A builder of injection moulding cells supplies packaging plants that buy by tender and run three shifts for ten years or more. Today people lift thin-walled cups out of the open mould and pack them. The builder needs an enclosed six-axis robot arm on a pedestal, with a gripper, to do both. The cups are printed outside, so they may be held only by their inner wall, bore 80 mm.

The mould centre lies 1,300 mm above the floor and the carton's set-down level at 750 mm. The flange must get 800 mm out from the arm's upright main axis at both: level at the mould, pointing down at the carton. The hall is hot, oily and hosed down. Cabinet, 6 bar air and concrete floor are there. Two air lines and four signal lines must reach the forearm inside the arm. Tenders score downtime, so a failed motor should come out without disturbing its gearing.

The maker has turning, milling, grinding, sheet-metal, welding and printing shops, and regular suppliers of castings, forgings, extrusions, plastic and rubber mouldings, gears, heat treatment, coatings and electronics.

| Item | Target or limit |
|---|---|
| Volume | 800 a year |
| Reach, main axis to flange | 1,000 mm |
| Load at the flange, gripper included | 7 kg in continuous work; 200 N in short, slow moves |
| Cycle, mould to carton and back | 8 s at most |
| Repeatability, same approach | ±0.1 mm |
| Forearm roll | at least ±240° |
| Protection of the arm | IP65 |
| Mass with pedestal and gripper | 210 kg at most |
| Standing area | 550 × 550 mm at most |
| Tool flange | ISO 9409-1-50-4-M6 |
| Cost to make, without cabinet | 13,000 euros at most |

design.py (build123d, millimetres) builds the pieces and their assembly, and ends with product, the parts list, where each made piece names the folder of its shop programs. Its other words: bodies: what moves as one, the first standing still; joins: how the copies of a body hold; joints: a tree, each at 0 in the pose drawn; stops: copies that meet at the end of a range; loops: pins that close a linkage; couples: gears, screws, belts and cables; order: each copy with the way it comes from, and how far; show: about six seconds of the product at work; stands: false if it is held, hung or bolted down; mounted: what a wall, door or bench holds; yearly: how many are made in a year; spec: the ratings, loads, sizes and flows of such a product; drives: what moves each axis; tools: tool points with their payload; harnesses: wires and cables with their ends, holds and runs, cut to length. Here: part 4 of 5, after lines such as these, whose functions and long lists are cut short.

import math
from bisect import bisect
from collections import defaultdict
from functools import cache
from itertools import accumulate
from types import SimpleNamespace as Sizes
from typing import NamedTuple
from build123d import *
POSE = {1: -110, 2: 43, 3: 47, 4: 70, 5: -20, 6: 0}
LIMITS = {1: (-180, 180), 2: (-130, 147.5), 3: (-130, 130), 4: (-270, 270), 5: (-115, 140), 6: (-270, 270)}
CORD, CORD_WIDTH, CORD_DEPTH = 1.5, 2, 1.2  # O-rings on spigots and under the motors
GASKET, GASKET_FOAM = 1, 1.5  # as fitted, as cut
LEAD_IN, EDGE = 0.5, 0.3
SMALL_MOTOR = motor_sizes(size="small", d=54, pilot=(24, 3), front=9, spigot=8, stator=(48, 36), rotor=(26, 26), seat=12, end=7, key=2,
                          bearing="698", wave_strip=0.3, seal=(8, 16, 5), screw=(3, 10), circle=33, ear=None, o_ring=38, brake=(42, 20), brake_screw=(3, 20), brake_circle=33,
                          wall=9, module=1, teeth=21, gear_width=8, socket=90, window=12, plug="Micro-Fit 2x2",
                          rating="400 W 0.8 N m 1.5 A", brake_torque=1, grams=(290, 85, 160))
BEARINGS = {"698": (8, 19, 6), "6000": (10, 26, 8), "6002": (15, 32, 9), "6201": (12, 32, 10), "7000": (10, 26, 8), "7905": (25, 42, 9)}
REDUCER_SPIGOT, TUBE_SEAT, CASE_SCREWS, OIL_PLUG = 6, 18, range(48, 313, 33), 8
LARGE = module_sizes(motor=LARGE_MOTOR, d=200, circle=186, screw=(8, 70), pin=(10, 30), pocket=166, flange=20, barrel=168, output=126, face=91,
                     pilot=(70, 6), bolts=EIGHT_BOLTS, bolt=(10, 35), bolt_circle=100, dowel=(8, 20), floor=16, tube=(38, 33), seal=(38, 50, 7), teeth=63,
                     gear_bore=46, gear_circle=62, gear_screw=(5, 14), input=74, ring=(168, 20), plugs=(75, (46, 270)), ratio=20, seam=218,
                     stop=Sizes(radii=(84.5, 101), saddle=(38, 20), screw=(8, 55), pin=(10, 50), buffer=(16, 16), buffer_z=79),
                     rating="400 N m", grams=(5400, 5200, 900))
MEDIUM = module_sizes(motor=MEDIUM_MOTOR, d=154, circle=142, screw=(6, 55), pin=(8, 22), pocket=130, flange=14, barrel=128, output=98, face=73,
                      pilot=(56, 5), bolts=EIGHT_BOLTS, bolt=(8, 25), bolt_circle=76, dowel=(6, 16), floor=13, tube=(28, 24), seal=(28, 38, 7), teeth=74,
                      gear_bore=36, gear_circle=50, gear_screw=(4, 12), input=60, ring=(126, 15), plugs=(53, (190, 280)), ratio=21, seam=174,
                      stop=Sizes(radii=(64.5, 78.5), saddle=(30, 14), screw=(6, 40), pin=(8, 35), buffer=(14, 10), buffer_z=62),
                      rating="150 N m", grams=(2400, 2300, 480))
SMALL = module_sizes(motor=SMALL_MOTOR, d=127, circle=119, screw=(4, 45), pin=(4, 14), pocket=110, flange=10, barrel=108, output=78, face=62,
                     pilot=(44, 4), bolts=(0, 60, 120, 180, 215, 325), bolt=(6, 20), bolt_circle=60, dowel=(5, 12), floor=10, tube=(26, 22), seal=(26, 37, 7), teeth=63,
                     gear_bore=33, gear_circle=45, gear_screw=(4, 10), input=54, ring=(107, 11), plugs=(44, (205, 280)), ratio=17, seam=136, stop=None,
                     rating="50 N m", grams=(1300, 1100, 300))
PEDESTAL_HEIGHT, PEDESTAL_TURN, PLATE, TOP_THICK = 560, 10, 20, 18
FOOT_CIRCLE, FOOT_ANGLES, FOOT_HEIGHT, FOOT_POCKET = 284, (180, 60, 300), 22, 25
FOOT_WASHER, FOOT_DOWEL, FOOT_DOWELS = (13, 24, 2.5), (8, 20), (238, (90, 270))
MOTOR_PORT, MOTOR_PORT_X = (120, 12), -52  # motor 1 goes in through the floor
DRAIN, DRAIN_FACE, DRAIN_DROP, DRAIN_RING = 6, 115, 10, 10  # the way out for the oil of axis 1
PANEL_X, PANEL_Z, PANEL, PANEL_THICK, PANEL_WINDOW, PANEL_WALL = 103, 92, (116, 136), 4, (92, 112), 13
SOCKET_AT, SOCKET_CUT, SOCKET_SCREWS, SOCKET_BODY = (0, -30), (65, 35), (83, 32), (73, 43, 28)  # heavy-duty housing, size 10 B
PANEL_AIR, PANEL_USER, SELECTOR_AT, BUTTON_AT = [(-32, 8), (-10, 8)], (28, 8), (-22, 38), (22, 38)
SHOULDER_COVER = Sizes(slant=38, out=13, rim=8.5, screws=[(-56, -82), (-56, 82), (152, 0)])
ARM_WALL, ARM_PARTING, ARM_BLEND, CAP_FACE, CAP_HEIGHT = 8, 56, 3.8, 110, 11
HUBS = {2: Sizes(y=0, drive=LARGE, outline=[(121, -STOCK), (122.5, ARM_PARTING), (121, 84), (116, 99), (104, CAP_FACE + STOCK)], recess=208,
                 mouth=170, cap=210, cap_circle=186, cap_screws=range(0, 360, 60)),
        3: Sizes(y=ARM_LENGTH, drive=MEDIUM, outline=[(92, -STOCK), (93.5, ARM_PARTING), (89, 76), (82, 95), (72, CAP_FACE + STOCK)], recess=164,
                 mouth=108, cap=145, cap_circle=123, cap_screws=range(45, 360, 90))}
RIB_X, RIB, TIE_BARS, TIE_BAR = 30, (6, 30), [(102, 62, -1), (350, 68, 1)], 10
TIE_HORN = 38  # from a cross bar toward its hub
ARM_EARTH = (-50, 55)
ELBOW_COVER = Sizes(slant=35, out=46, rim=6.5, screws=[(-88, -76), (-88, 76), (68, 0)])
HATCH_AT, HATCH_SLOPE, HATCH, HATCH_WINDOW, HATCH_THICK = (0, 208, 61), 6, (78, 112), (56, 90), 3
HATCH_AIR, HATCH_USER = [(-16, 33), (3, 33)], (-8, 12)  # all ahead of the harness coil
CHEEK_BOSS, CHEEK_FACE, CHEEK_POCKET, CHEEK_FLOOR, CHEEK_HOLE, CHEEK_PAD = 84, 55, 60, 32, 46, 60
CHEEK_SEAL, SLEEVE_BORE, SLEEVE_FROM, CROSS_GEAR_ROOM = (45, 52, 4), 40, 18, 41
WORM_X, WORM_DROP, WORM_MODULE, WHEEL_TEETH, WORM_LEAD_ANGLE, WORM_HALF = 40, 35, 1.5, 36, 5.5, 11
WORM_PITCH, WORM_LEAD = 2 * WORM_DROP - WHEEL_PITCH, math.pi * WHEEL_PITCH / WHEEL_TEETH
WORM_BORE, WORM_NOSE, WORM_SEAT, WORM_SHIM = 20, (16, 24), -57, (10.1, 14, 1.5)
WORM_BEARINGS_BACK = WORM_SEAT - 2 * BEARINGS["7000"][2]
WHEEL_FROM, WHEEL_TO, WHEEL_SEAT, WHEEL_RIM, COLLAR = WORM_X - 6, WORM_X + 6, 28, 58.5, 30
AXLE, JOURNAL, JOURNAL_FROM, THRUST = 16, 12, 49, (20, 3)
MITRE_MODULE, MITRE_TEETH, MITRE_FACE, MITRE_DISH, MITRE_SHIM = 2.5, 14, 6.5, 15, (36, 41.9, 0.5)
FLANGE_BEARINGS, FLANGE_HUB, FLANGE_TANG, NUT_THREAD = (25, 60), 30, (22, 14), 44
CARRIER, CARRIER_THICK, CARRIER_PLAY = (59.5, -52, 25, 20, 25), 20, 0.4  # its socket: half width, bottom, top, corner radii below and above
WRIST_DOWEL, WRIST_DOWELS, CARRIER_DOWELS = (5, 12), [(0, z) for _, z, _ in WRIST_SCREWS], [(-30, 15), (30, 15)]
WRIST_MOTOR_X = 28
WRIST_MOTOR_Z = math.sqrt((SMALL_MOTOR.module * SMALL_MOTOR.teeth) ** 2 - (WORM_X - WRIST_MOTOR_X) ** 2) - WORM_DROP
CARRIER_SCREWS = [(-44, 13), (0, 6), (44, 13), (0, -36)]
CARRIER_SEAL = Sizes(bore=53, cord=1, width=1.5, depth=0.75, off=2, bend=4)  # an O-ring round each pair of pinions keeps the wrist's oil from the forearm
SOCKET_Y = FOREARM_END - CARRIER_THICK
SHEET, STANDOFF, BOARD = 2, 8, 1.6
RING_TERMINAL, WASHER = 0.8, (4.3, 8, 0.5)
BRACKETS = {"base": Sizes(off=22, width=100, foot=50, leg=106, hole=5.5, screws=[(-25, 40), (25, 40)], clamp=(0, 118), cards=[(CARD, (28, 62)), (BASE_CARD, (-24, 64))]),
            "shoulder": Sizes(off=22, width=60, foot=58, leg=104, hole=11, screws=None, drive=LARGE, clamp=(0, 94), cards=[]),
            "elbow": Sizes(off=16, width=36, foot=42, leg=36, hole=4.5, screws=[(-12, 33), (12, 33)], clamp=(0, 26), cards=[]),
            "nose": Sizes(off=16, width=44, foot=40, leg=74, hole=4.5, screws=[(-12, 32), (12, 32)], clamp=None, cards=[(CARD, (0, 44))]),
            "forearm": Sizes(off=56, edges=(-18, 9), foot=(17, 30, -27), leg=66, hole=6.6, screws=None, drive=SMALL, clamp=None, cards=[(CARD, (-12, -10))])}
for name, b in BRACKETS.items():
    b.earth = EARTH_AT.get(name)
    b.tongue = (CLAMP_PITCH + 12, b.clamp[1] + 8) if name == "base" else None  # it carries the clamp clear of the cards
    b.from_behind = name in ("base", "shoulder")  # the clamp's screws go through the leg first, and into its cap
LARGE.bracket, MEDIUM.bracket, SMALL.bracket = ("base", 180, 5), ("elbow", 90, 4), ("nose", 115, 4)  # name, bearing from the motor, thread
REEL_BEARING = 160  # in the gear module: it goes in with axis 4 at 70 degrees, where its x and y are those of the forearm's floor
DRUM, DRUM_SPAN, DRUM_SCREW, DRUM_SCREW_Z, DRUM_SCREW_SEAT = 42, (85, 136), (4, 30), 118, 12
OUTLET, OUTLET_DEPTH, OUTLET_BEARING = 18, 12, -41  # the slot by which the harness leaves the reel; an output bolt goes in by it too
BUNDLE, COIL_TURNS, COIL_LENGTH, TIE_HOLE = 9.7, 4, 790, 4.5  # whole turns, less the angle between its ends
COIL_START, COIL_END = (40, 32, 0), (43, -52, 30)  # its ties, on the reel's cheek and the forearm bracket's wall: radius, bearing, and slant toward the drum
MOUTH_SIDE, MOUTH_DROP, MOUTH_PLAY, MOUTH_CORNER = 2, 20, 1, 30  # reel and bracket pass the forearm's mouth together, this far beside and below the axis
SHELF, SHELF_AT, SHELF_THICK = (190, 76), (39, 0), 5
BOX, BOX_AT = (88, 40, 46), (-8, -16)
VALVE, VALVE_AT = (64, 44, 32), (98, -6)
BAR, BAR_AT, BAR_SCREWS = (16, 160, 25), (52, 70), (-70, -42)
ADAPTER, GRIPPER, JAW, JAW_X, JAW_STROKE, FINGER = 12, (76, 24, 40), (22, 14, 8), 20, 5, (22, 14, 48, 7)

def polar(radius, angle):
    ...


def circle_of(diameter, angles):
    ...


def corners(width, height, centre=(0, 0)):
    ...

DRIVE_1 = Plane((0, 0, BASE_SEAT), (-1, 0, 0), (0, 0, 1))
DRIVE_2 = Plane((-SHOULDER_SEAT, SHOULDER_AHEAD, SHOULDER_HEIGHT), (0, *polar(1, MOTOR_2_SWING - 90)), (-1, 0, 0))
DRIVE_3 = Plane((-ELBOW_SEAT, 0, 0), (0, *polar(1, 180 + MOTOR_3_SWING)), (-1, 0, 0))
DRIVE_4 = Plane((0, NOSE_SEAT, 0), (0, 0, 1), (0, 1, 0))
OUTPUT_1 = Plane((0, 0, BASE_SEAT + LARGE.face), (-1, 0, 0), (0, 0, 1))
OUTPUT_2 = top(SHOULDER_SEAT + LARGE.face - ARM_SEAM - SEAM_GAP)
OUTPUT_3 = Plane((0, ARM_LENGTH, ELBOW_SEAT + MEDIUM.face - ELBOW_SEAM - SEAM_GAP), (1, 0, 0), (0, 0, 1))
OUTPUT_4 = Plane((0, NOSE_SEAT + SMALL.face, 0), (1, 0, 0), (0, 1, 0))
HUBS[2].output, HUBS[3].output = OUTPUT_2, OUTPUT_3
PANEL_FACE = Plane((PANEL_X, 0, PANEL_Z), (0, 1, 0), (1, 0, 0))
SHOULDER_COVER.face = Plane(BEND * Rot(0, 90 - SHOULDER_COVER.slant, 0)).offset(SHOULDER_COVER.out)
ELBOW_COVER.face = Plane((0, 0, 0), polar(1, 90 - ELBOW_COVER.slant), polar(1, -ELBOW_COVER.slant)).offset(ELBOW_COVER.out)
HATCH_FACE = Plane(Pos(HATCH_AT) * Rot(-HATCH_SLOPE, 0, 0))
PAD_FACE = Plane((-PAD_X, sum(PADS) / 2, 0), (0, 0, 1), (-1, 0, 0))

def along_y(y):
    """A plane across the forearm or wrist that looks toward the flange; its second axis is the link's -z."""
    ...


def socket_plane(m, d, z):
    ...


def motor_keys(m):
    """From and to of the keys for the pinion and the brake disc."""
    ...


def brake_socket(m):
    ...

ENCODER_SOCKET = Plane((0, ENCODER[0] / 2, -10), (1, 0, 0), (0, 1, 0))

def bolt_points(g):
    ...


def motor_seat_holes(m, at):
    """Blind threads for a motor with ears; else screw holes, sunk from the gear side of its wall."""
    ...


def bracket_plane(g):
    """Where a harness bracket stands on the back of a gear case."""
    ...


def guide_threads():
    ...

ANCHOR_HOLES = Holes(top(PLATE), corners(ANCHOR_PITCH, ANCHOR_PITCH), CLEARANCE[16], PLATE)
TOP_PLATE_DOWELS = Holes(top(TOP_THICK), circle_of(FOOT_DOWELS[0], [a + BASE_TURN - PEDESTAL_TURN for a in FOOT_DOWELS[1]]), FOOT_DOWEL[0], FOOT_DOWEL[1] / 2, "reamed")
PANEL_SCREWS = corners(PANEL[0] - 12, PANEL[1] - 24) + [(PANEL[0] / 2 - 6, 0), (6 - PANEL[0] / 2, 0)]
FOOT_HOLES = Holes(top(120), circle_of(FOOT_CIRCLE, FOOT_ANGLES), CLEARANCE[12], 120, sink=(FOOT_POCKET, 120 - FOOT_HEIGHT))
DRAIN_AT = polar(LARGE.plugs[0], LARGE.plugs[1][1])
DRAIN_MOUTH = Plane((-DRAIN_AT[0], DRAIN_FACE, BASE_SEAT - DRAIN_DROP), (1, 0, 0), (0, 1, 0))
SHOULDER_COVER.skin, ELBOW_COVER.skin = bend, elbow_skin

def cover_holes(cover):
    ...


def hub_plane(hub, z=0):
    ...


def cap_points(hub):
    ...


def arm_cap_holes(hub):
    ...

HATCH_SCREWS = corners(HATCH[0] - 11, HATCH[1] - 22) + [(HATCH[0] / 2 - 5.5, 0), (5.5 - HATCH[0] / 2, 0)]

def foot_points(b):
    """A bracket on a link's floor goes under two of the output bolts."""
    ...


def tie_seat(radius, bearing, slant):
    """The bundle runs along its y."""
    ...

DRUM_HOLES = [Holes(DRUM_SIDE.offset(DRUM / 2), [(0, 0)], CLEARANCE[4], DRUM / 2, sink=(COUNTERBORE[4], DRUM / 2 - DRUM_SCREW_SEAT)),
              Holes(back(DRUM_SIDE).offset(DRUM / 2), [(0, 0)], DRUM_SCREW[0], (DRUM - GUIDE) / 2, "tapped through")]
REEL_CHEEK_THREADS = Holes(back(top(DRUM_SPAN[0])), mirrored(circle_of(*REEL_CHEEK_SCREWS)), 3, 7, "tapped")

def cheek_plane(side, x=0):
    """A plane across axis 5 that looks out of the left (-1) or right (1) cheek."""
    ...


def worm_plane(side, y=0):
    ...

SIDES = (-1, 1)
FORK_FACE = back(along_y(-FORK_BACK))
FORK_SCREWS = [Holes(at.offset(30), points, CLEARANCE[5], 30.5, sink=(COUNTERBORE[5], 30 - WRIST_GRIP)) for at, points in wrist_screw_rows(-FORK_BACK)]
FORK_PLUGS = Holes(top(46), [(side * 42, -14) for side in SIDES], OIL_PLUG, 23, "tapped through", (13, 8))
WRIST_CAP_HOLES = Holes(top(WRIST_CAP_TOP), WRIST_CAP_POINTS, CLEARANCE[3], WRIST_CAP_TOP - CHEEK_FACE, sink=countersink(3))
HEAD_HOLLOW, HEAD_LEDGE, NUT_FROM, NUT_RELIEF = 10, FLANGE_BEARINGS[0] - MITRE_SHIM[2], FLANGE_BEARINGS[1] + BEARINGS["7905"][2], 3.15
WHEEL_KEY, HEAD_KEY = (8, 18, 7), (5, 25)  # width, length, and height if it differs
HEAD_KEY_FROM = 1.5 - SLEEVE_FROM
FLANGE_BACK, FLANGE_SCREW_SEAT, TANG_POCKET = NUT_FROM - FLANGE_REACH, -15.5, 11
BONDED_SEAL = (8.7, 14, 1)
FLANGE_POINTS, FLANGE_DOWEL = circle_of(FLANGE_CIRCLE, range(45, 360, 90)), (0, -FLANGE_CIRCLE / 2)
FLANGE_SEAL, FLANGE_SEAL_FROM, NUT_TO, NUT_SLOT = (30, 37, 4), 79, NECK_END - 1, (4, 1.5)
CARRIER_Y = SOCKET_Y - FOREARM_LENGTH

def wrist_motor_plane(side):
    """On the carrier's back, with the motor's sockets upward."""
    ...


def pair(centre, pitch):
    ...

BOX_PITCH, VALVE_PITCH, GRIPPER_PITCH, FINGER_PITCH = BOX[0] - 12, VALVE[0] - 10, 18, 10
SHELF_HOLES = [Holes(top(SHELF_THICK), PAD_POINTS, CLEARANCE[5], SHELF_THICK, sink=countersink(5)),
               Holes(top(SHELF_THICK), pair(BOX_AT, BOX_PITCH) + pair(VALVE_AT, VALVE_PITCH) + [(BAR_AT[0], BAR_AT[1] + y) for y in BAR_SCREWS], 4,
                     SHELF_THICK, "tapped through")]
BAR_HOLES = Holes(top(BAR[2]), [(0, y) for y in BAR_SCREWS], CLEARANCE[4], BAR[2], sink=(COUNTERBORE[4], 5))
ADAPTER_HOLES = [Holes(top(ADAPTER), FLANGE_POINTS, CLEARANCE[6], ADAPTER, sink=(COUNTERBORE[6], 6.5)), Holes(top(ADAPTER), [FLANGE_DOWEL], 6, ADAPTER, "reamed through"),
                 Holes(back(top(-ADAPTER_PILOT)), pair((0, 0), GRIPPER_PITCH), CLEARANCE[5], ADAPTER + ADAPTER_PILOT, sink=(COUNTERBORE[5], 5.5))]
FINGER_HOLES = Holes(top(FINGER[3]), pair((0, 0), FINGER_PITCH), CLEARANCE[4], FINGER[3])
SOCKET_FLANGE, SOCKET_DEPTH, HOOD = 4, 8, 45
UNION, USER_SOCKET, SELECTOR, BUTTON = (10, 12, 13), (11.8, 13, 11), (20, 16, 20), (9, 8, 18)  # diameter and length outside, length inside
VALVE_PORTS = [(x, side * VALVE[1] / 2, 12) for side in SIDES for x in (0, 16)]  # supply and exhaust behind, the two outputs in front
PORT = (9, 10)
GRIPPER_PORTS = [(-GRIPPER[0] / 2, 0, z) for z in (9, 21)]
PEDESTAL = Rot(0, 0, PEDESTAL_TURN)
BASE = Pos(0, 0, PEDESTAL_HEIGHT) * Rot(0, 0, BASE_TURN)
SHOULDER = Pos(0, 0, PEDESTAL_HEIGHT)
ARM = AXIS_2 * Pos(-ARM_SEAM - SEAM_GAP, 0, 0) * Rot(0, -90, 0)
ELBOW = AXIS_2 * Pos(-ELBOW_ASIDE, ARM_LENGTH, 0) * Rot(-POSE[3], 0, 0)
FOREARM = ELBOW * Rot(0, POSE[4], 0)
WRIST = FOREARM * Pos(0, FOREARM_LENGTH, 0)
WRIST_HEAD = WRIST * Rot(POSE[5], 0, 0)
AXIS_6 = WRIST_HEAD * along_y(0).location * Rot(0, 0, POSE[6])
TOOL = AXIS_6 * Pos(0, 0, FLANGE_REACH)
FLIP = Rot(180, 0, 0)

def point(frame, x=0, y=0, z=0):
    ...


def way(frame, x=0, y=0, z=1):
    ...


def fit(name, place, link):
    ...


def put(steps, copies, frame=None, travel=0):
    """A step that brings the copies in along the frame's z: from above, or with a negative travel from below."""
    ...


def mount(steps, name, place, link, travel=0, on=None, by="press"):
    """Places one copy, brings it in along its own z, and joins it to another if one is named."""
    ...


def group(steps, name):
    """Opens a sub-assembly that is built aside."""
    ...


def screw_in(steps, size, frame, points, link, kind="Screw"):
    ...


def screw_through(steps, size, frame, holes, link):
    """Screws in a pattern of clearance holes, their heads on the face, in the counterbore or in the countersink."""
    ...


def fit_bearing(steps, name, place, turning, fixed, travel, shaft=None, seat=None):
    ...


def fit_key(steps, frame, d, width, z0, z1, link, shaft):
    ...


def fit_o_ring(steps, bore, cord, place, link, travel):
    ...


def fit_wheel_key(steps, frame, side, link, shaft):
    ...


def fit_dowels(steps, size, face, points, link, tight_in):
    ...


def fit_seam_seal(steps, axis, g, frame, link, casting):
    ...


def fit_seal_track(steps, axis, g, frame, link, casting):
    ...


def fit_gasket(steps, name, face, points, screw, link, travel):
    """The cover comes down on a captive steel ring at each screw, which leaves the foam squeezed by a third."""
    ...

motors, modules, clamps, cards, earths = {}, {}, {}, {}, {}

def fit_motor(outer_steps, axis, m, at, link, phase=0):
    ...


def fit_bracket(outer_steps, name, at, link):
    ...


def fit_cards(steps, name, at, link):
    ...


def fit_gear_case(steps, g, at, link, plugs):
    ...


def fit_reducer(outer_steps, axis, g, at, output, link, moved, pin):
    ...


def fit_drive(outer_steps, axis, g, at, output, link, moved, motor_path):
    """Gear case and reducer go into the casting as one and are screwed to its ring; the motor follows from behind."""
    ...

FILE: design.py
def fit_case_bracket(steps, g, at, link):
    name, foot = g.bracket[0], at * bracket_plane(g).location
    fit_bracket(steps, name, foot, link)
    put(steps, f"@{name} bracket", foot, 20)
    screw_in(steps, (g.bracket[2], 2 * g.bracket[2] - 2), foot * Pos(0, 0, SHEET), BRACKETS[name].screws, link)
    fit_cards(steps, name, foot, link)


def bolt_link(steps, g, output, link, path, bracket=None, bracket_path=None, beside=()):
    """The output bolts; the last two also hold the bracket, if there is one, and other groups may go in beside it."""
    def bolts(points, z):
        steps.append({"put": [fit("Screw M{}x{}".format(*g.bolt), output * Pos(*p, z), link) for p in points], "path": path})
    under = foot_points(BRACKETS[bracket]) if bracket else []
    bolts([p for p in bolt_points(g) if p not in under], g.floor)
    if bracket:
        foot = output * Pos(0, 0, g.floor)
        fit_cards(fit_bracket(steps, bracket, foot, link), bracket, foot, link)
        steps.append({"put": [f"@{bracket} bracket", *beside], "path": bracket_path})
        bolts(under, g.floor + SHEET)


def route(frame, *moves):
    """Straight moves, from a copy's place outward."""
    return [way(frame, *move) for move in moves]


# Every screw, buffer and nut but those on earth takes medium threadlocker; on the ring nut, the wrist's four screws and the base socket's it also seals.
# Keys (P9), dowels (m6) and clinch parts are pressed, but drawn at their nominal sizes
# The hinged clamps are tightened only when the harness lies in them, with axes 1 to 4 at the middle of their travel
# Axis 1 is filled from above, under the shoulder's cover, and drained at the base's side; the other gears by their two plugs. The oil is left out
order = []

# ---------------------------------------------------------------- pedestal and base
floor_plate = mount(order, "Floor plate", PEDESTAL, "base")
column = mount(order, "Column", PEDESTAL * Pos(0, 0, PLATE), "base", 50, floor_plate, "weld")  # MAG fillet all round
top_plate = mount(order, "Top plate", PEDESTAL * Pos(0, 0, PEDESTAL_HEIGHT - TOP_THICK), "base", 50, column, "weld")
anchors = put(order, [fit("Anchor", PEDESTAL * Pos(*p, PLATE), "base") for p in ANCHOR_HOLES.points], PEDESTAL, 40)
fit_dowels(order, FOOT_DOWEL, PEDESTAL * Pos(0, 0, PEDESTAL_HEIGHT), TOP_PLATE_DOWELS.points, "base", top_plate)
steps = group(order, "foot")
base = mount(steps, "Base", BASE, "base")
mount(steps, "Oil plug", BASE * DRAIN_MOUTH.location, "base", 20)
fit_o_ring(steps, DRAIN_RING, CORD, BASE * DRIVE_1.location * Pos(*DRAIN_AT, -CORD_DEPTH / 2), "base", 30)
fit_drive(steps, 1, LARGE, BASE * DRIVE_1.location, SHOULDER * OUTPUT_1.location, "base", "shoulder", route(BASE, (0, 0, -220)))
mount(steps, "Sealing cap", BASE * Pos(MOTOR_PORT_X, 0, LEAD_IN), "base", -20, base)
fit_seam_seal(steps, 1, LARGE, BASE, "base", base)
put(order, "@foot", BASE, 50)
put(order, [fit("Washer M12", BASE * Pos(*p, FOOT_HEIGHT), "base") for p in FOOT_HOLES.points], BASE, 100)
screw_in(order, (12, 40), BASE * Pos(0, 0, FOOT_HEIGHT + FOOT_WASHER[2]), FOOT_HOLES.points, "base")

# ---------------------------------------------------------------- shoulder
steps = group(order, "shoulder")
shoulder = mount(steps, "Shoulder", SHOULDER, "shoulder")
fit_seal_track(steps, 1, LARGE, SHOULDER, "shoulder", shoulder)
put(order, "@shoulder", SHOULDER, 120)
bolt_link(order, LARGE, SHOULDER * OUTPUT_1.location, "shoulder", route(SHOULDER, (0, 0, 150), (0, 40, 30), (200, 60, 110)),
          "shoulder", route(SHOULDER, (0, 0, 60), (0, 40, 80), (200, 60, 150)))
fit_drive(order, 2, LARGE, SHOULDER * DRIVE_2.location, ARM * OUTPUT_2.location, "shoulder", "upper arm", route(SHOULDER, (28, 0, 0), (0, 0, 50), (220, 0, 60)))
fit_seam_seal(order, 2, LARGE, SHOULDER, "shoulder", shoulder)

# ---------------------------------------------------------------- upper arm
steps = group(order, "upper arm")
upper_arm = mount(steps, "Upper arm", ARM, "upper arm")
for axis, hub in HUBS.items():
    fit_seal_track(steps, axis, hub.drive, ARM, "upper arm", upper_arm)
put(order, "@upper arm", ARM, 60)
bolt_link(order, LARGE, ARM * OUTPUT_2.location, "upper arm", route(ARM, (0, 0, 120)))

# ---------------------------------------------------------------- elbow: motors 4 and 3 come in under the cover, their gearing through nose and barrel
steps, nose = group(order, "elbow"), ELBOW * DRIVE_4.location
elbow = mount(steps, "Elbow", ELBOW, "elbow")
case_4 = group(steps, "gear case 4")
fit_gear_case(case_4, SMALL, nose, "elbow", SMALL.plugs[1])
fit_case_bracket(case_4, SMALL, nose, "elbow")
guide_steps, guide_foot = group(case_4, "harness guide"), nose * guide_threads().at.location
guide_plate, reel = mount(guide_steps, "Guide plate", guide_foot, "elbow"), nose * Rot(0, 0, REEL_BEARING)
mount(guide_steps, "Harness guide", reel, "elbow", 20, guide_plate, "weld")  # TIG fillet on the elbow's side, in a jig that holds the tube square
put(case_4, "@harness guide", nose, -140)
screw_in(case_4, (4, 6), guide_foot * Pos(0, 0, SHEET), guide_threads().points, "elbow")
put(steps, "@gear case 4", nose, 120)
fit_motor(steps, 4, SMALL_MOTOR, nose * Pos(SMALL.offset, 0), "elbow")
steps.append({"put": ["@motor 4"], "path": route(ELBOW, (0, -75, 0), (180, -60, 0))})
screw_through(steps, SMALL_MOTOR.screw, nose * Pos(SMALL.offset, 0), motor_seat_holes(SMALL_MOTOR, Plane.XY), "elbow")
fit_reducer(steps, 4, SMALL, nose, FOREARM * OUTPUT_4.location, "elbow", "forearm", SMALL.pin)
put(steps, "@reducer 4", nose, 140)
screw_in(steps, SMALL.screw, nose * Pos(0, 0, SMALL.shoulder), circle_of(SMALL.circle, CASE_SCREWS), "elbow")
fit_drive(steps, 3, MEDIUM, ELBOW * DRIVE_3.location, ARM * OUTPUT_3.location, "elbow", "upper arm", route(ELBOW, (200, 0, 0)))
fit_seam_seal(steps, 3, MEDIUM, ELBOW, "elbow", elbow)
fit_seam_seal(steps, 4, SMALL, ELBOW, "elbow", elbow)
put(order, "@elbow", ARM, -80)
bolt_link(order, MEDIUM, ARM * OUTPUT_3.location, "upper arm", route(ARM, (0, 0, 100)))

# ---------------------------------------------------------------- forearm
steps = group(order, "forearm")
fit_seal_track(steps, 4, SMALL, FOREARM, "forearm", mount(steps, "Forearm", FOREARM, "forearm"))
put(order, "@forearm", nose, 120)
steps, cheek_seat = group(order, "reel"), reel * Pos(0, 0, DRUM_SPAN[0] - SHEET)
mount(steps, "Harness drum", reel, "elbow")
reel_cheek = mount(steps, "Reel cheek", cheek_seat, "elbow", -20)
screw_in(steps, (3, 8), cheek_seat * FLIP, REEL_CHEEK_THREADS.points, "elbow")
bolt_link(order, SMALL, FOREARM * OUTPUT_4.location, "forearm", route(FOREARM, (0, 230, 0)),
          "forearm", route(FOREARM, (0, 50, 0), (-MOUTH_SIDE, 0, -MOUTH_DROP), (0, 160, 0)), ["@reel"])
screw_through(order, DRUM_SCREW, reel, DRUM_HOLES[0], "elbow")  # through the hatch
drum_screw = order[-1]["put"][-1]

# ---------------------------------------------------------------- earth rings, once the harness is in: each link has its own, on bare metal
for link, frame, moves in (("base", BASE, [(100, 0, 0)]), ("shoulder", SHOULDER, [(0, 0, 100), (200, 90, 120)]),
                           ("elbow", ELBOW, [(30, -20, 30), (170, -30, 0)]), ("forearm", FOREARM, [(0, 130, 0)])):
    for name, z in (("Toothed washer M4", RING_TERMINAL), ("Nut M4", RING_TERMINAL + WASHER[2])):
        order.append({"put": [fit(name, earths[link].at * Pos(0, 0, z), link)], "path": [way(earths[link].at, z=12), *route(frame, *moves)]})
arm_earth = ARM * OUTPUT_2.location * Pos(*ARM_EARTH, LARGE.floor - 1)
mount(order, "Toothed washer M4", arm_earth * Pos(0, 0, RING_TERMINAL), "upper arm", 90)
screw_in(order, (4, 10), arm_earth * Pos(0, 0, RING_TERMINAL + WASHER[2]), [(0, 0)], "upper arm")
earths["upper arm"] = Sizes(stud="Upper arm-1", at=arm_earth)

# ---------------------------------------------------------------- wrist
steps = group(order, "wrist")
fork = mount(steps, "Wrist fork", WRIST, "forearm")
head_steps = group(steps, "head")
head = mount(head_steps, "Wrist head", WRIST_HEAD, "head")
spindle = group(head_steps, "flange shaft")
flange_shaft = mount(spindle, "Flange shaft", AXIS_6, "flange")
mount(spindle, "Mitre shim", AXIS_6 * Pos(0, 0, HEAD_LEDGE), "head", 70)  # picked to set the lapped mitre pair to 0.01 of play
fit_bearing(spindle, "7905", AXIS_6 * Pos(0, 0, FLANGE_BEARINGS[0]), "flange", "head", 70, flange_shaft)
mount(spindle, "Inner spacer", AXIS_6, "flange", 70)
mount(spindle, "Bearing spacer", AXIS_6, "head", 70)
fit_bearing(spindle, "7905", AXIS_6 * Pos(0, 0, FLANGE_BEARINGS[1]), "flange", "head", 40, flange_shaft)
put(head_steps, "@flange shaft", AXIS_6, 90)
ring_nut = mount(head_steps, "Ring nut", AXIS_6, "head", 30)
mount(head_steps, "Lip seal {}x{}x{}".format(*FLANGE_SEAL), AXIS_6 * Pos(0, 0, FLANGE_SEAL_FROM + FLANGE_SEAL[2]) * FLIP, "head", -20, ring_nut)
flange = mount(head_steps, "Tool flange", TOOL, "flange", 30)
mount(head_steps, "Bonded seal M8", TOOL * Pos(0, 0, FLANGE_SCREW_SEAT), "flange", 20)
screw_in(head_steps, (8, 20), TOOL * Pos(0, 0, FLANGE_SCREW_SEAT + BONDED_SEAL[2]), [(0, 0)], "flange")
put(steps, "@head", AXIS_6, 100)
for side in SIDES:
    mount(steps, "Seal sleeve", WRIST_HEAD * cheek_plane(side).location, "head", 50, head)
    mount(steps, "Lip seal {}x{}x{}".format(*CHEEK_SEAL), WRIST * cheek_plane(side, CHEEK_FLOOR - CHEEK_SEAL[2]).location, "forearm", 40, fork)

AXIS_5 = WRIST_HEAD * cheek_plane(1).location
wheels, worms, axle_steps = {}, {}, group(steps, "axle")
axle = mount(axle_steps, "Wrist axle", AXIS_5, "head")
fit_key(axle_steps, AXIS_5, AXLE, HEAD_KEY[0], HEAD_KEY_FROM, HEAD_KEY_FROM + HEAD_KEY[1], "head", axle)
fit_wheel_key(axle_steps, AXIS_5, -1, "head", axle)
wheels[5] = mount(axle_steps, "Worm wheel", AXIS_5 * Pos(0, 0, -WORM_X), "head", -40, axle)
put(steps, "@axle", AXIS_5, -130)
mount(steps, "Thrust collar", AXIS_5 * Pos(0, 0, MITRE_DISH) * FLIP, "head", -60)
cross_steps = group(steps, "cross gear")
cross_gear = mount(cross_steps, "Cross gear", AXIS_5, "cross gear")
mount(cross_steps, "Needle bush HK1210", AXIS_5 * Pos(0, 0, MITRE_DISH + 1), "cross gear", -30, cross_gear)
mount(cross_steps, "Needle bush HK1210", AXIS_5 * Pos(0, 0, WHEEL_TO - 11), "cross gear", 30, cross_gear)
fit_wheel_key(cross_steps, AXIS_5, 1, "cross gear", cross_gear)
wheels[6] = mount(cross_steps, "Worm wheel", AXIS_5 * Pos(0, 0, WORM_X), "wheel 6", 30)
put(steps, "@cross gear", AXIS_5, 70)
mount(steps, "Thrust collar", AXIS_5 * Pos(0, 0, WHEEL_TO), "head", 30)
for side in SIDES:  # both before the caps, with the anvil under the axle's other end
    fit_bearing(steps, "6201", WRIST * cheek_plane(side).location * Pos(0, 0, JOURNAL_FROM), "head", "forearm", 20, axle)

for axis, side in ((5, -1), (6, 1)):
    cheek, lane, worm_body = WRIST * cheek_plane(side).location, WRIST * worm_plane(side).location, f"worm {axis}"
    cap_steps = group(steps, f"wrist cap {axis}")
    mount(cap_steps, "Wrist cap", cheek, "forearm")
    mount(cap_steps, "Shim", cheek * Pos(0, 0, JOURNAL_FROM + BEARINGS["6201"][2]), "forearm", -20)  # picked to centre the head without end play
    fit_o_ring(cap_steps, CHEEK_POCKET - 2 * CORD, CORD, cheek * Pos(0, 0, CHEEK_FACE - 3.5 + CORD_WIDTH / 2), "forearm", -20)
    put(steps, f"@wrist cap {axis}", cheek, 30)
    screw_through(steps, (3, 12), cheek, WRIST_CAP_HOLES, "forearm")
    mount(steps, "Needle bush HK0808", lane * Pos(0, 0, WORM_NOSE[0]), "forearm", -120, fork)
    worm_steps = group(steps, worm_body)
    worm = mount(worm_steps, "Worm", lane, worm_body)
    mount(worm_steps, "Worm shim", lane * Pos(0, 0, WORM_SEAT), worm_body, -40)  # picked to shift the duplex worm until the mesh has 0.01 of play
    for k in (1, 2):
        fit_bearing(worm_steps, "7000", lane * Pos(0, 0, WORM_SEAT - k * BEARINGS["7000"][2]), worm_body, "forearm", -40, worm)
    mount(worm_steps, "Thin nut M8", lane * Pos(0, 0, WORM_BEARINGS_BACK) * FLIP, worm_body, 20)
    steps.append({"put": ["@" + worm_body], "from": way(lane, z=-1), "travel": 110, "lead": WORM_LEAD, "at": point(lane)})
    mount(steps, "Bearing keeper", lane * Pos(0, 0, WORM_BEARINGS_BACK) * FLIP, "forearm", 30)
    fit_key(steps, lane * Pos(0, 0, CARRIER_Y), SMALL_MOTOR.end, SMALL_MOTOR.key, *motor_keys(SMALL_MOTOR)[0], worm_body, worm)
    worms[axis] = Sizes(at=lane, worm=worm, pinion=mount(steps, "Pinion small", lane * Pos(0, 0, CARRIER_Y), worm_body, -20, worm))
put(steps, [fit("Oil plug", WRIST * FORK_PLUGS.at.offset(-FORK_PLUGS.sink[1]).location * Pos(p), "forearm") for p in FORK_PLUGS.points], WRIST, 20)

carrier = FOREARM * along_y(SOCKET_Y).location
fit_dowels(steps, WRIST_DOWEL, WRIST * FORK_FACE.location, WRIST_DOWELS + CARRIER_DOWELS, "forearm", fork)
carrier_steps = group(steps, "motor carrier")
mount(carrier_steps, "Motor carrier", carrier, "forearm")
for axis, side in ((5, -1), (6, 1)):
    seat = carrier * wrist_motor_plane(side).location
    toward_worm = math.degrees(math.atan2(-WORM_DROP - WRIST_MOTOR_Z, side * (WRIST_MOTOR_X - WORM_X)))
    fit_motor(carrier_steps, axis, SMALL_MOTOR, seat, "forearm", 2 * toward_worm + 90 - 180 / SMALL_MOTOR.teeth)
    put(carrier_steps, f"@motor {axis}", seat, -40)
    screw_through(carrier_steps, SMALL_MOTOR.screw, seat, motor_seat_holes(SMALL_MOTOR, Plane.XY), "forearm")
    groove = carrier * Plane((0, 0, CARRIER_THICK - CARRIER_SEAL.depth / 2), (side, 0, 0), (0, 0, side)).location
    fit_o_ring(carrier_steps, CARRIER_SEAL.bore, CARRIER_SEAL.cord, groove, "forearm", 20 * side)
put(steps, "@motor carrier", carrier, -40)
screw_in(steps, (5, 30), carrier * FLIP, CARRIER_SCREWS, "forearm")
put(order, "@wrist", carrier, 140)  # on a film of flange sealant, which is left out
for holes, aside in zip(FORK_SCREWS, (-120, 120)):
    seat = WRIST * holes.at.offset(-holes.sink[1]).location
    order.append({"put": [fit("Screw M5x20", seat * Pos(p), "forearm") for p in holes.points], "path": [way(seat, z=70), way(WRIST, z=aside)]})

# ---------------------------------------------------------------- plates and covers
panel_seat = BASE * PANEL_FACE.location
panel = panel_seat * Pos(0, 0, GASKET + PANEL_THICK)
fit_gasket(order, "Panel gasket", panel_seat, PANEL_SCREWS, 5, "base", 80)
steps = group(order, "connector plate")
connector_plate = mount(steps, "Connector plate", panel_seat * Pos(0, 0, GASKET), "base")
base_socket = mount(steps, "Base socket", panel * Pos(SOCKET_AT), "base", 30)
screw_in(steps, (4, 8), panel * Pos(0, 0, SOCKET_FLANGE), corners(*SOCKET_SCREWS, SOCKET_AT), "base")

def fit_panel_part(steps, name, face, thick, link):
    """It goes in from outside, and its nut draws it against the plate."""
    part = mount(steps, name, face, link, 40)
    mount(steps, "Panel nut M12", face * Pos(0, 0, -thick) * FLIP, link, 30)
    return part


base_unions = [fit_panel_part(steps, "Air union", panel * Pos(p), PANEL_THICK, "base") for p in PANEL_AIR]
base_user, selector, button = (fit_panel_part(steps, name, panel * Pos(p), PANEL_THICK, "base")
                               for name, p in (("User socket", PANEL_USER), ("Brake selector", SELECTOR_AT), ("Brake release button", BUTTON_AT)))
put(order, "@connector plate", panel, 80)
screw_in(order, (5, 12), panel, PANEL_SCREWS, "base")
link_plug = mount(order, "Link plug", panel * Pos(*SOCKET_AT, SOCKET_BODY[2]), "base", 40)

hatch_seat = FOREARM * HATCH_FACE.location
hatch = hatch_seat * Pos(0, 0, GASKET + HATCH_THICK)
fit_gasket(order, "Hatch gasket", hatch_seat, HATCH_SCREWS, 4, "forearm", 30)
steps = group(order, "hatch")
mount(steps, "Forearm hatch", hatch_seat * Pos(0, 0, GASKET), "forearm")
hatch_unions = [fit_panel_part(steps, "Air union", hatch * Pos(p), HATCH_THICK, "forearm") for p in HATCH_AIR]
hatch_user = fit_panel_part(steps, "User socket", hatch * Pos(HATCH_USER), HATCH_THICK, "forearm")
put(order, "@hatch", hatch, 40)
screw_in(order, (4, 10), hatch, HATCH_SCREWS, "forearm")

for name, cover, frame, link in (("Shoulder", SHOULDER_COVER, SHOULDER, "shoulder"), ("Elbow", ELBOW_COVER, ELBOW, "elbow")):
    fit_gasket(order, f"{name} gasket", frame * cover.face.location, cover.screws, 6, link, 80)
    mount(order, f"{name} cover", frame * cover.face.offset(GASKET).location, link, 80)
    screw_through(order, (6, 16), frame * cover.face.offset(GASKET).location, cover_holes(cover), link)
for name, hub in zip(("large", "small"), HUBS.values()):
    fit_gasket(order, f"Cap gasket {name}", ARM * hub_plane(hub, CAP_FACE).location, cap_points(hub), 5, "upper arm", 30)
    mount(order, f"Arm cap {name}", ARM * hub_plane(hub, CAP_FACE + GASKET).location, "upper arm", 30)
    screw_through(order, (5, 12), ARM * hub_plane(hub, CAP_FACE + GASKET).location, arm_cap_holes(hub), "upper arm")

# ---------------------------------------------------------------- forearm shelf and gripper
shelf = FOREARM * PAD_FACE.location
shelf_top = shelf * Pos(0, 0, SHELF_THICK)
mount(order, "Forearm shelf", shelf, "forearm", 40)
screw_through(order, (5, 12), shelf, SHELF_HOLES[0], "forearm")
mount(order, "Tube bar", shelf_top * Pos(BAR_AT), "forearm", 30)
screw_through(order, (4, 25), shelf_top * Pos(BAR_AT), BAR_HOLES, "forearm")
terminal_box = mount(order, "Terminal box", shelf_top * Pos(BOX_AT), "forearm", 60)
screw_in(order, (4, 40), shelf_top * Pos(0, 0, 35), pair(BOX_AT, BOX_PITCH), "forearm")
valve = mount(order, "Valve", shelf_top * Pos(VALVE_AT), "forearm", 60)
screw_in(order, (4, 25), shelf_top * Pos(0, 0, 20), pair(VALVE_AT, VALVE_PITCH), "forearm")

mount(order, "Dowel 6x16", TOOL * Pos(*FLANGE_DOWEL, -8), "flange", 20, flange)
steps, gripper_seat = group(order, "gripper"), TOOL * Pos(0, 0, ADAPTER)
jaw_seats = {f"jaw {k + 1}": gripper_seat * Rot(0, 0, 180 * k) * Pos(JAW_X, 0, GRIPPER[2]) for k in range(2)}
gripper, *jaws = put(steps, [fit("Gripper", gripper_seat, "flange"), *(fit("Gripper jaw", seat, jaw) for jaw, seat in jaw_seats.items())])
mount(steps, "Gripper adapter", TOOL, "flange", -20)
screw_through(steps, (5, 20), TOOL, ADAPTER_HOLES[2], "flange")
for jaw, seat in jaw_seats.items():
    mount(steps, "Finger", seat * Pos(0, 0, JAW[2]), jaw, 20)
    screw_through(steps, (4, 12), seat * Pos(0, 0, JAW[2]), FINGER_HOLES, jaw)
put(order, "@gripper", TOOL, 30)
screw_through(order, (6, 16), TOOL, ADAPTER_HOLES[0], "flange")

# The amplifiers, their contactors and the stop circuit are in the cabinet. Through the base socket come:
#   six three-phase outputs, 230 V: 6 A to motors 1 and 2, 3.2 A to motor 3, 1.5 A to motors 4 to 6; and earth;
#   24 V, 1 A, for the base card, the three encoder cards (which make 5 V for two encoders each) and the brake release by hand;
#   24 V, 2.1 A, switched by plain contacts, which lifts all six brakes through the base card's diodes;
#   and the cards' RS-485 bus, a screened pair at 2.5 Mbit/s. Its screen is earthed in the cabinet; it is terminated there and on the forearm's card.
# Four user lines and two air tubes run from the connector plate to the forearm's hatch.
BUS = ["+24V", "GND", "BUS_A", "BUS_B", "SCREEN"]
FEED = ["+24V_IN", *BUS[1:], "RELEASE"]
BRAKES = {f"BRAKE{k}": amps for k, amps in enumerate((0.5, 0.5, 0.35, 0.25, 0.25, 0.25), 1)}
PHASES = {"large": (18, 6), "medium": (20, 3.2), "small": (24, 1.5)}  # AWG, amps
AIR_TUBE = 4


def lead_end(copy, by, frame, **more):
    return {"on": copy, "by": by, "at": point(frame), "out": way(frame), "row": way(frame, 1, 0, 0), **more}


def card_end(bracket, ref, piece="Encoder card"):
    return {"board": cards[bracket, piece].copy, "ref": ref, "keyed": "numbered sleeve, and the lead's length"}


def encoder_end(axis):
    return lead_end(motors[axis].encoder, "JST PH 5", motors[axis].rear * ENCODER_SOCKET.location, keyed="numbered sleeve")


def behind(face, at, depth):
    return face * Pos(*at, -depth) * FLIP


def breakout(frame, at, along, **more):
    return {"at": point(frame, *at), "along": way(frame, *along), **more}


def run(start, length, end, frame=None, *points):
    return [start, length, *(point(frame, *p) for p in points), end]


def wire(net, start, end, awg, colour, amps):
    return [net, start, end, f"AWG{awg} PTFE flex {colour}", amps]


def pin_to_pin(nets, start, end, amps):
    """A supply pair, and after it a signal pair and a screen's link as far as there are nets."""
    return [wire(net, f"{start}.{pin}", f"{end}.{pin}", 26, colour, amps if pin < 3 else 0.03)
            for pin, (net, colour) in enumerate(zip(nets, ("red", "blue", "white", "green", "black")), 1)]


def encoder_nets(axis):
    return ["+5V", "GND", f"E{2 - axis % 2}_A", f"E{2 - axis % 2}_B", "SCREEN"]


def screened_pair(nets, start, end, shift=0):
    """Pins 3 and 4, and the screen's drain wire on pin 5."""
    return {"kind": "2xAWG26 screened twisted pair PTFE robot cable", "d": 2.8, "from": start, "to": end,
            "cores": [[nets[pin - 1], str(pin + shift), str(pin), colour, amps] for pin, colour, amps in ((3, "white", 0.03), (4, "green", 0.03), (5, "black", 0))]}


def sleeved(via):
    return {"via": via, "cover": "braid"}


def air_tube(colour, start, end):
    return {"kind": f"{colour} flex PU hose", "d": AIR_TUBE, "from": start, "to": end}


ends = {"socket": lead_end(connector_plate, "heavy-duty", behind(panel, SOCKET_AT, SOCKET_DEPTH), drawn=base_socket, amps=10, fitted_in_place=True),
        "user in": lead_end(base_user, "solder", behind(panel, PANEL_USER, USER_SOCKET[2]), pitch=2),
        "user out": lead_end(hatch_user, "solder", behind(hatch, HATCH_USER, USER_SOCKET[2]), pitch=2),
        "feed": card_end("base", "J1", "Base card"), "brakes": card_end("base", "J3", "Base card"), "bus 1": card_end("base", "J2"), "count 2": card_end("base", "J4"),
        "bus 2": card_end("nose", "J1"), "bus 3": card_end("nose", "J2"), "bus 4": card_end("forearm", "J1"), "encoder 2": encoder_end(2)}
for k in range(2):
    ends[f"air in {k + 1}"] = lead_end(base_unions[k], "fitting", behind(panel, PANEL_AIR[k], UNION[2]))
    ends[f"air out {k + 1}"] = lead_end(hatch_unions[k], "fitting", behind(hatch, HATCH_AIR[k], UNION[2]))

wires, last = [], "socket.PE"
for link, out, awg in (("base", (0, -1), 18), ("shoulder", (0, 1), 18), ("upper arm", (1, 0), 20), ("elbow", (-1, 0), 20), ("forearm", (1, 0), 20)):
    earth = earths[link]
    ends[f"{link} earth"] = {"on": earth.stud, "by": "ring M4", "at": point(earth.at), "out": way(earth.at, *out, 0), "row": way(earth.at)}
    wires.append(wire("PE", last, last := f"{link} earth.1", awg, "green-yellow", 0))
wires += [wire(FEED[pin - 1], f"socket.{18 + pin}", f"feed.{pin}", 20, colour, amps) for pin, colour, amps in ((1, "red", 1), (2, "blue", 3.1), (6, "orange", 2.1))]
for k, (brake, amps) in enumerate(BRAKES.items(), 1):
    motor, m = motors[k], motors[k].sizes
    awg, current = PHASES[m.size]
    ends[f"motor {k}"] = lead_end(motor.stator, m.plug, motor.at * socket_plane(m, m.stator[0], m.socket_z).location, keyed="numbered sleeve")
    ends[f"brake {k}"] = lead_end(motor.brake, "JST XH 2", motor.at * brake_socket(m).location, keyed="numbered sleeve")
    wires += [wire(f"{phase}{k}", f"socket.{3 * k - 3 + pin}", f"motor {k}.{pin}", awg, colour, current)
              for pin, (phase, colour) in enumerate(zip("UVW", ("brown", "black", "grey")), 1)]
    wires += [wire("PE", f"socket.{24 + k}", f"motor {k}.4", awg, "green-yellow", 0), wire(brake, f"brakes.{k}", f"brake {k}.1", 26, "orange", amps),
              wire("GND", f"brake {k - 2}.2" if k > 2 else f"brakes.{6 + k}", f"brake {k}.2", 26, "blue", sum([*BRAKES.values()][k - 1::2]))]
pairs = [screened_pair(FEED, "socket", "feed", 18)]
for nets, start, end, amps in ((BUS, "bus 1", "bus 2", 0.15), (BUS, "bus 3", "bus 4", 0.08), (encoder_nets(2), "count 2", "encoder 2", 0.1)):
    wires += pin_to_pin(nets[:2], start, end, amps)
    pairs.append(screened_pair(nets, start, end))
wires += pin_to_pin([f"USER{k}" for k in range(1, 5)], "user in", "user out", 0.5)


def coil(count=45):
    """Points along the coil, from the reel's cheek to the forearm bracket's wall; it winds tighter as axis 4 turns forward."""
    angle = 360 * COIL_TURNS + COIL_END[1] - COIL_START[1]
    z0, z1 = DRUM_SPAN[0] + BUNDLE / 2, SMALL.face + SMALL.floor + BRACKETS["forearm"].leg - BUNDLE / 2
    mean = COIL_LENGTH / math.radians(angle)
    radii = {0: COIL_START[0], 1: (mean + COIL_START[0]) / 2, count - 1: (mean + COIL_END[0]) / 2, count: COIL_END[0]}
    return [(*polar(radii.get(k, mean), COIL_START[1] + angle * k / count), z0 + (z1 - z0) * k / count) for k in range(count + 1)]


COIL = coil()
LEAD_OUT = [(0, 0, 0), (0, 0, 50), *((*polar(r, OUTLET_BEARING + turn), z) for r, turn, z in ((3, -115, 62), (7, -40, 75), (18, -10, 86), (30, 15, 91), (38, 45, 91)))]
holds = {**clamps, "foot": breakout(BASE, (40, 0, 36), (1, 0, 0)), "tail": breakout(ELBOW, (0, -45, 45), (1, 0, 0)),
         "pad": breakout(SHOULDER, (-3, 48, 460), (0, 0.94, 0.35), by="tape", on="Motor housing large-2"),  # a tie on an adhesive pad
         "reel": breakout(reel * tie_seat(*COIL_START), (0, 0, COIL[0][2]), (0, 1, 0), tie=reel_cheek),
         "wall": breakout(reel * tie_seat(*COIL_END), (0, 0, COIL[-1][2]), (0, 1, 0), tie="Forearm bracket-1"), "forearm": breakout(FOREARM, (49, 230, 29), (0, 1, 0)),
         **{f"tie {k}": breakout(ARM, (0, y + toward * (TIE_HORN - 12), z + 9.5), (0, 1, 0), tie="Upper arm-1") for k, (y, z, toward) in enumerate(TIE_BARS, 1)}}
runs = [run("socket", 110, "foot"), run("base earth", 100, "foot", BASE, (30, 34, 60), (60, 25, 40)),
        run("feed", 105, "foot", BASE, (66, -36, 80), (66, -18, 48)), run("brakes", 90, "foot", BASE, (62, -18, 80), (62, -8, 48)),
        run("bus 1", 140, "foot", BASE, (60, 46, 112), (64, 24, 50)), run("count 2", 95, "foot", BASE, (56, 20, 86), (60, 12, 50)),
        run("user in", 115, "foot", BASE, (76, 34, 82), (72, 22, 46)),
        run("air in 1", 135, "foot", BASE, (74, -44, 82), (76, -36, 44)), run("air in 2", 125, "foot", BASE, (74, -20, 82), (78, -22, 44)),
        run("foot", 60, "base", BASE, (10, 0, 42)),
        run("base", 140, "motor 1", BASE, (2, 18, 42), (2, 48, 58), (-8, 54, 86)), run("base", 120, "brake 1", BASE, (2, 22, 34), (-10, 50, 36)),
        sleeved(run("base", 382, "shoulder", SHOULDER, (0, 0, 235))),
        sleeved(run("shoulder", 95, "pad", SHOULDER, (8, 14, 432))), run("pad", 105, "motor 2", SHOULDER, (-2, 76, 486), (4, 100, 490)),
        run("pad", 115, "brake 2", SHOULDER, (14, 76, 480), (46, 98, 480)), run("pad", 135, "encoder 2", SHOULDER, (20, 74, 476), (62, 90, 468)),
        run("shoulder", 95, "shoulder earth", SHOULDER, (8, -6, 420), (22, -24, 416)), run("tie 1", 95, "upper arm earth", ARM, (12, 48, 70), (8, 50, 48)),
        run("tail", 140, "elbow earth", ELBOW, (-26, -36, 58), (-42, 4, 64), (-60, 28, 42)), run("forearm", 65, "forearm earth", FOREARM, (52, 244, 14), (46, 222, 8)),
        sleeved(["shoulder", 385, *(point(SHOULDER, *p) for p in ((-6, 10, 440), (-45, 44, 476), (-140, 50, 478))), point(ARM, 0, 0, 36), point(ARM, 0, 30, 68), "tie 1"]),
        {"via": run("tie 1", 305, "tie 2"), "cover": "ties"}, sleeved(run("tie 2", 240, "elbow", ARM, (0, 408, 76), (0, 425, 48), (0, 425, 0))),
        run("elbow", 125, "motor 3", ELBOW, (-36, -14, 20), (-34, -44, 52)), run("elbow", 95, "tail", ELBOW, (-32, -14, 18), (-22, -38, 40)),
        run("tail", 50, "brake 3", ELBOW, (16, -58, 32)), run("tail", 130, "motor 4", ELBOW, (42, -26, 54), (52, 16, 48)), run("tail", 95, "brake 4", ELBOW, (44, -30, 40)),
        run("tail", 160, "bus 2", ELBOW, (48, -30, 24), (58, 4, 0)), run("tail", 180, "bus 3", ELBOW, (52, -28, 26), (62, 20, 0)),
        # The bundle lies still in the guide. Axis 4 only winds and unwinds the coil, whose wires and tubes are stranded together and wrapped in PTFE tape.
        sleeved(run("elbow", 250, "reel", reel, (-6, 15, -56), *LEAD_OUT)), {"via": run("reel", COIL_LENGTH, "wall", reel, *COIL[1:-1]), "cover": "tape"},
        sleeved(run("wall", 42, "forearm")),
        run("forearm", 135, "motor 5", FOREARM, (42, 268, 28), (4, 292, 28), (-22, 292, 30)), run("forearm", 85, "motor 6", FOREARM, (46, 270, 26), (34, 288, 30)),
        run("forearm", 120, "brake 5", FOREARM, (40, 260, 22), (0, 268, 16), (-24, 256, 24)), run("forearm", 55, "brake 6", FOREARM, (44, 250, 24), (32, 252, 24)),
        run("forearm", 120, "bus 4", FOREARM, (44, 260, 26), (20, 270, 20), (2, 256, 6)), run("forearm", 110, "user out", FOREARM, (42, 248, 34), (20, 226, 38), (-2, 222, 36)),
        run("forearm", 135, "air out 1", FOREARM, (44, 262, 22), (16, 274, 18), (-10, 258, 20)), run("forearm", 115, "air out 2", FOREARM, (44, 260, 22), (22, 268, 18), (5, 250, 22))]
harnesses = [{"name": "Arm", "after": drum_screw, "ends": ends, "holds": holds, "runs": runs, "wires": wires,
              "cables": pairs + [air_tube("blue", f"air in {k}", f"air out {k}") for k in (1, 2)]}]


def jumper(name, after, ends_, length, frame, *points, **content):
    """A harness of one run."""
    via = run([*ends_][0], length, [*ends_][1], frame, *points)
    harnesses.append({"name": name, "after": after, "ends": ends_, "runs": [{"via": via, "cover": "twisted"} if "wires" in content else via], **content})


for k, bracket, after, length, frame, points in ((1, "base", "@motor 1", 180, BASE, [(52, 42, 80), (20, 58, 30), (-20, 42, 22)]),
                                                 (3, "nose", "@motor 3", 110, ELBOW, [(52, -16, -12), (50, -48, 16)]),
                                                 (4, "nose", "@motor 4", 90, ELBOW, [(48, -6, -4), (48, -16, 30)]),
                                                 (5, "forearm", "@wrist", 80, FOREARM, [(2, 240, 16), (-20, 234, 26)]),
                                                 (6, "forearm", "@wrist", 45, FOREARM, [(18, 242, 22)])):
    plugs = {"card": card_end(bracket, f"J{4 - k % 2}"), f"encoder {k}": encoder_end(k)}
    first, second = (f"@motor {k}", "card") if bracket == "forearm" else (cards[bracket, "Encoder card"].copy, f"encoder {k}")  # the wrist comes with its encoders' leads
    plugs[second]["after"] = after
    jumper(f"Encoder {k}", first, plugs, length, frame, *points, wires=pin_to_pin(encoder_nets(k)[:4], "card", f"encoder {k}", 0.1))
jumper("Card link", cards["base", "Base card"].copy, {"base card": card_end("base", "J2", "Base card"), "card": card_end("base", "J1")}, 115, BASE, (58, -24, 146), (56, 26, 122),
       wires=pin_to_pin(BUS, "base card", "card", 0.25))
harnesses.append({"name": "Brake release", "after": "Panel gasket-1",
                  "ends": {"card": card_end("base", "J4", "Base card"), "selector": lead_end(selector, "solder", behind(panel, SELECTOR_AT, SELECTOR[2]), pitch=1.3),
                           "button": lead_end(button, "solder", behind(panel, BUTTON_AT, BUTTON[2]), pitch=4)},
                  "holds": {"fork": breakout(BASE, (62, -4, 122), (1, 0, 0.3))},
                  "runs": [run("card", 23, "fork"), run("fork", 90, "selector"), run("fork", 100, "button")],
                  "wires": [*(wire(net, f"card.{k}", f"selector.{k}", 26, "orange", amps) for k, (net, amps) in enumerate(BRAKES.items(), 1)),
                            wire("HAND", "card.7", "button.1", 26, "red", 0.5), wire("PICKED", "button.2", "selector.7", 26, "red", 0.5)]})

valve_seat, box_seat = shelf_top * Pos(VALVE_AT), shelf_top * Pos(BOX_AT)
valve_ports = [lead_end(valve, "fitting", valve_seat * Plane(p, (1, 0, 0), (0, p[1], 0)).offset(PORT[1]).location) for p in VALVE_PORTS]
gripper_ports = [lead_end(gripper, "fitting", gripper_seat * Plane(p, (0, 1, 0), (-1, 0, 0)).offset(PORT[1]).location) for p in GRIPPER_PORTS]
jumper("Air supply", link_plug, {"union": lead_end(base_unions[0], "fitting", panel * Pos(*PANEL_AIR[0], UNION[1])),
                                 "mains": {"by": "open", "at": point(panel, -48, 10, 90), "out": way(panel, 0.3, 0, -1)}}, 82, panel, cables=[air_tube("blue", "union", "mains")])
jumper("Valve signals", link_plug, {"plug": lead_end(base_user, "M12 4", panel * Pos(*PANEL_USER, USER_SOCKET[1])),
                                    "cabinet": {"by": "open", "at": point(panel, PANEL_USER[0] + 50, PANEL_USER[1], 85), "out": way(panel, -1, 0, 0)}}, 108, panel,
       cables=[{"kind": "grey 4x0.25 cable", "d": 4, "from": "cabinet", "to": "plug", "amps": 0.5}])
for k, (name, hang) in enumerate((("Valve supply", 0), ("Valve exhaust", 16))):
    jumper(name, valve, {"union": lead_end(hatch_unions[k], "fitting", hatch * Pos(*HATCH_AIR[k], UNION[1])), "valve": valve_ports[k]}, 570 + 2 * hang, FOREARM,
           (40 + hang, 205, 120), (95 + hang, 110, 124), (24, 60 - hang, 134), (-76, 140, 112 + hang), cables=[air_tube("blue", "union", "valve")])
for k, name in enumerate(("Gripper opens", "Gripper shuts")):
    jumper(name, "@gripper", {"valve": valve_ports[2 + k], "gripper": gripper_ports[k]}, 530 + 50 * k, shelf_top,
           (104 + 16 * k, 120, 30), (76 + 14 * k, 240, 40), (16 + 6 * k, 330 + 8 * k, 40), (-26, 322, 16), cables=[air_tube("violet", "valve", "gripper")])
jumper("Valve cable", valve, {"plug": lead_end(hatch_user, "M12 4", hatch * Pos(*HATCH_USER, USER_SOCKET[1])),
                              "box": lead_end(terminal_box, "lead", box_seat * Plane((30, -BOX[1] / 2, 16), (1, 0, 0), (0, -1, 0)).location)}, 210, FOREARM,
       (-40, 208, 146), (-90, 182, 90), cables=[{"kind": "grey 4x0.25 cable", "d": 4, "from": "plug", "to": "box", "amps": 0.5}])
jumper("Solenoids", valve, {"box": lead_end(terminal_box, "lead", box_seat * Plane((BOX[0] / 2, -10, 30), (0, 1, 0), (1, 0, 0)).location),
                            "valve": lead_end(valve, "lead", valve_seat * Plane((-19, -12, 27), (0, 1, 0), (-1, 0, 0)).location)}, 46, valve_seat,
       cables=[{"kind": "3x0.14 cable", "d": 3, "from": "box", "to": "valve", "amps": 0.1}])

# ================================================================ joints, gearing and drives
AXES = {1: ("base", "shoulder", SHOULDER, (0, 0, 1)), 2: ("shoulder", "upper arm", ARM, (0, 0, 1)), 3: ("upper arm", "elbow", ELBOW, (-1, 0, 0)),
        4: ("elbow", "forearm", nose, (0, 0, 1)), 5: ("forearm", "head", WRIST, (1, 0, 0)), 6: ("head", "flange", AXIS_6, (0, 0, 1))}
# Rated torque is the motor's, times the ratio (60, 60, 62, 51, 36, 36), times 0.88 at most for a gear module and 0.7 for a worm.
RATINGS = {1: (290, 600, 400), 2: (290, 750, 400), 3: (98, 280, 430), 4: (34, 70, 540), 5: (20, 55, 475), 6: (11, 25, 760)}  # N m, N m, degrees a second


def hinge(name, on, moves, frame, axis=(0, 0, 1), **more):
    return {"name": name, "type": "hinge", "on": on, "moves": moves, "at": point(frame), "axis": way(frame, *axis), **more}


joints = [hinge(f"axis {k}", *AXES[k], range=[limit - POSE[k] for limit in LIMITS[k]]) for k in AXES]
joints[4]["after"], joints[5]["after"] = {"axis 6": 0}, {"axis 5": 0}
joints += [hinge(f"rotor {k}", m.link, f"rotor {k}", m.at) for k, m in motors.items()]
joints += [hinge(f"centre gear {k}", g.link, f"centre gear {k}", g.at) for k, g in modules.items()]
joints += [hinge(f"worm {k}", "forearm", f"worm {k}", w.at) for k, w in worms.items()]
joints += [hinge("cross gear", "head", "cross gear", AXIS_5), hinge("wheel 6", "forearm", "wheel 6", AXIS_5)]
joints += [{"name": jaw, "type": "slide", "on": "flange", "moves": jaw, "at": point(seat), "axis": way(seat, 1, 0, 0), "range": [-JAW_STROKE, JAW_STROKE]}
           for jaw, seat in jaw_seats.items()]

couples = []
for k, g in sorted(modules.items()):
    couples += [{"follows": f"centre gear {k}", "drive": f"axis {k}", "ratio": g.sizes.ratio * (1 if k == 3 else -1), "between": [g.input, g.output], "unit": True},
                {"follows": f"rotor {k}", "drive": f"centre gear {k}", "ratio": -g.sizes.teeth / g.sizes.motor.teeth, "between": [motors[k].pinion, g.gear]}]
couples += [{"follows": "cross gear", "drive": "axis 6", "ratio": -1, "between": [cross_gear, flange_shaft]}]
for k, driver in ((5, "axis 5"), (6, "wheel 6")):
    couples += [{"follows": f"worm {k}", "drive": driver, "ratio": -WHEEL_TEETH, "between": [worms[k].worm, wheels[k]]},
                {"follows": f"rotor {k}", "drive": f"worm {k}", "ratio": -1, "between": [motors[k].pinion, worms[k].pinion]}]

drives = [{"joint": f"axis {k}", "by": [motors[k].stator, motors[k].rotor], "rated": rated, "peak": peak, "speed": speed, "brake": True,
           **({"with": "axis 5"} if k == 6 else {})} for k, (rated, peak, speed) in RATINGS.items()]
drives += [{"joint": name, "by": [gripper, jaw], "rated": 140, "peak": 140, "speed": 200} for name, jaw in zip(jaw_seats, jaws)]
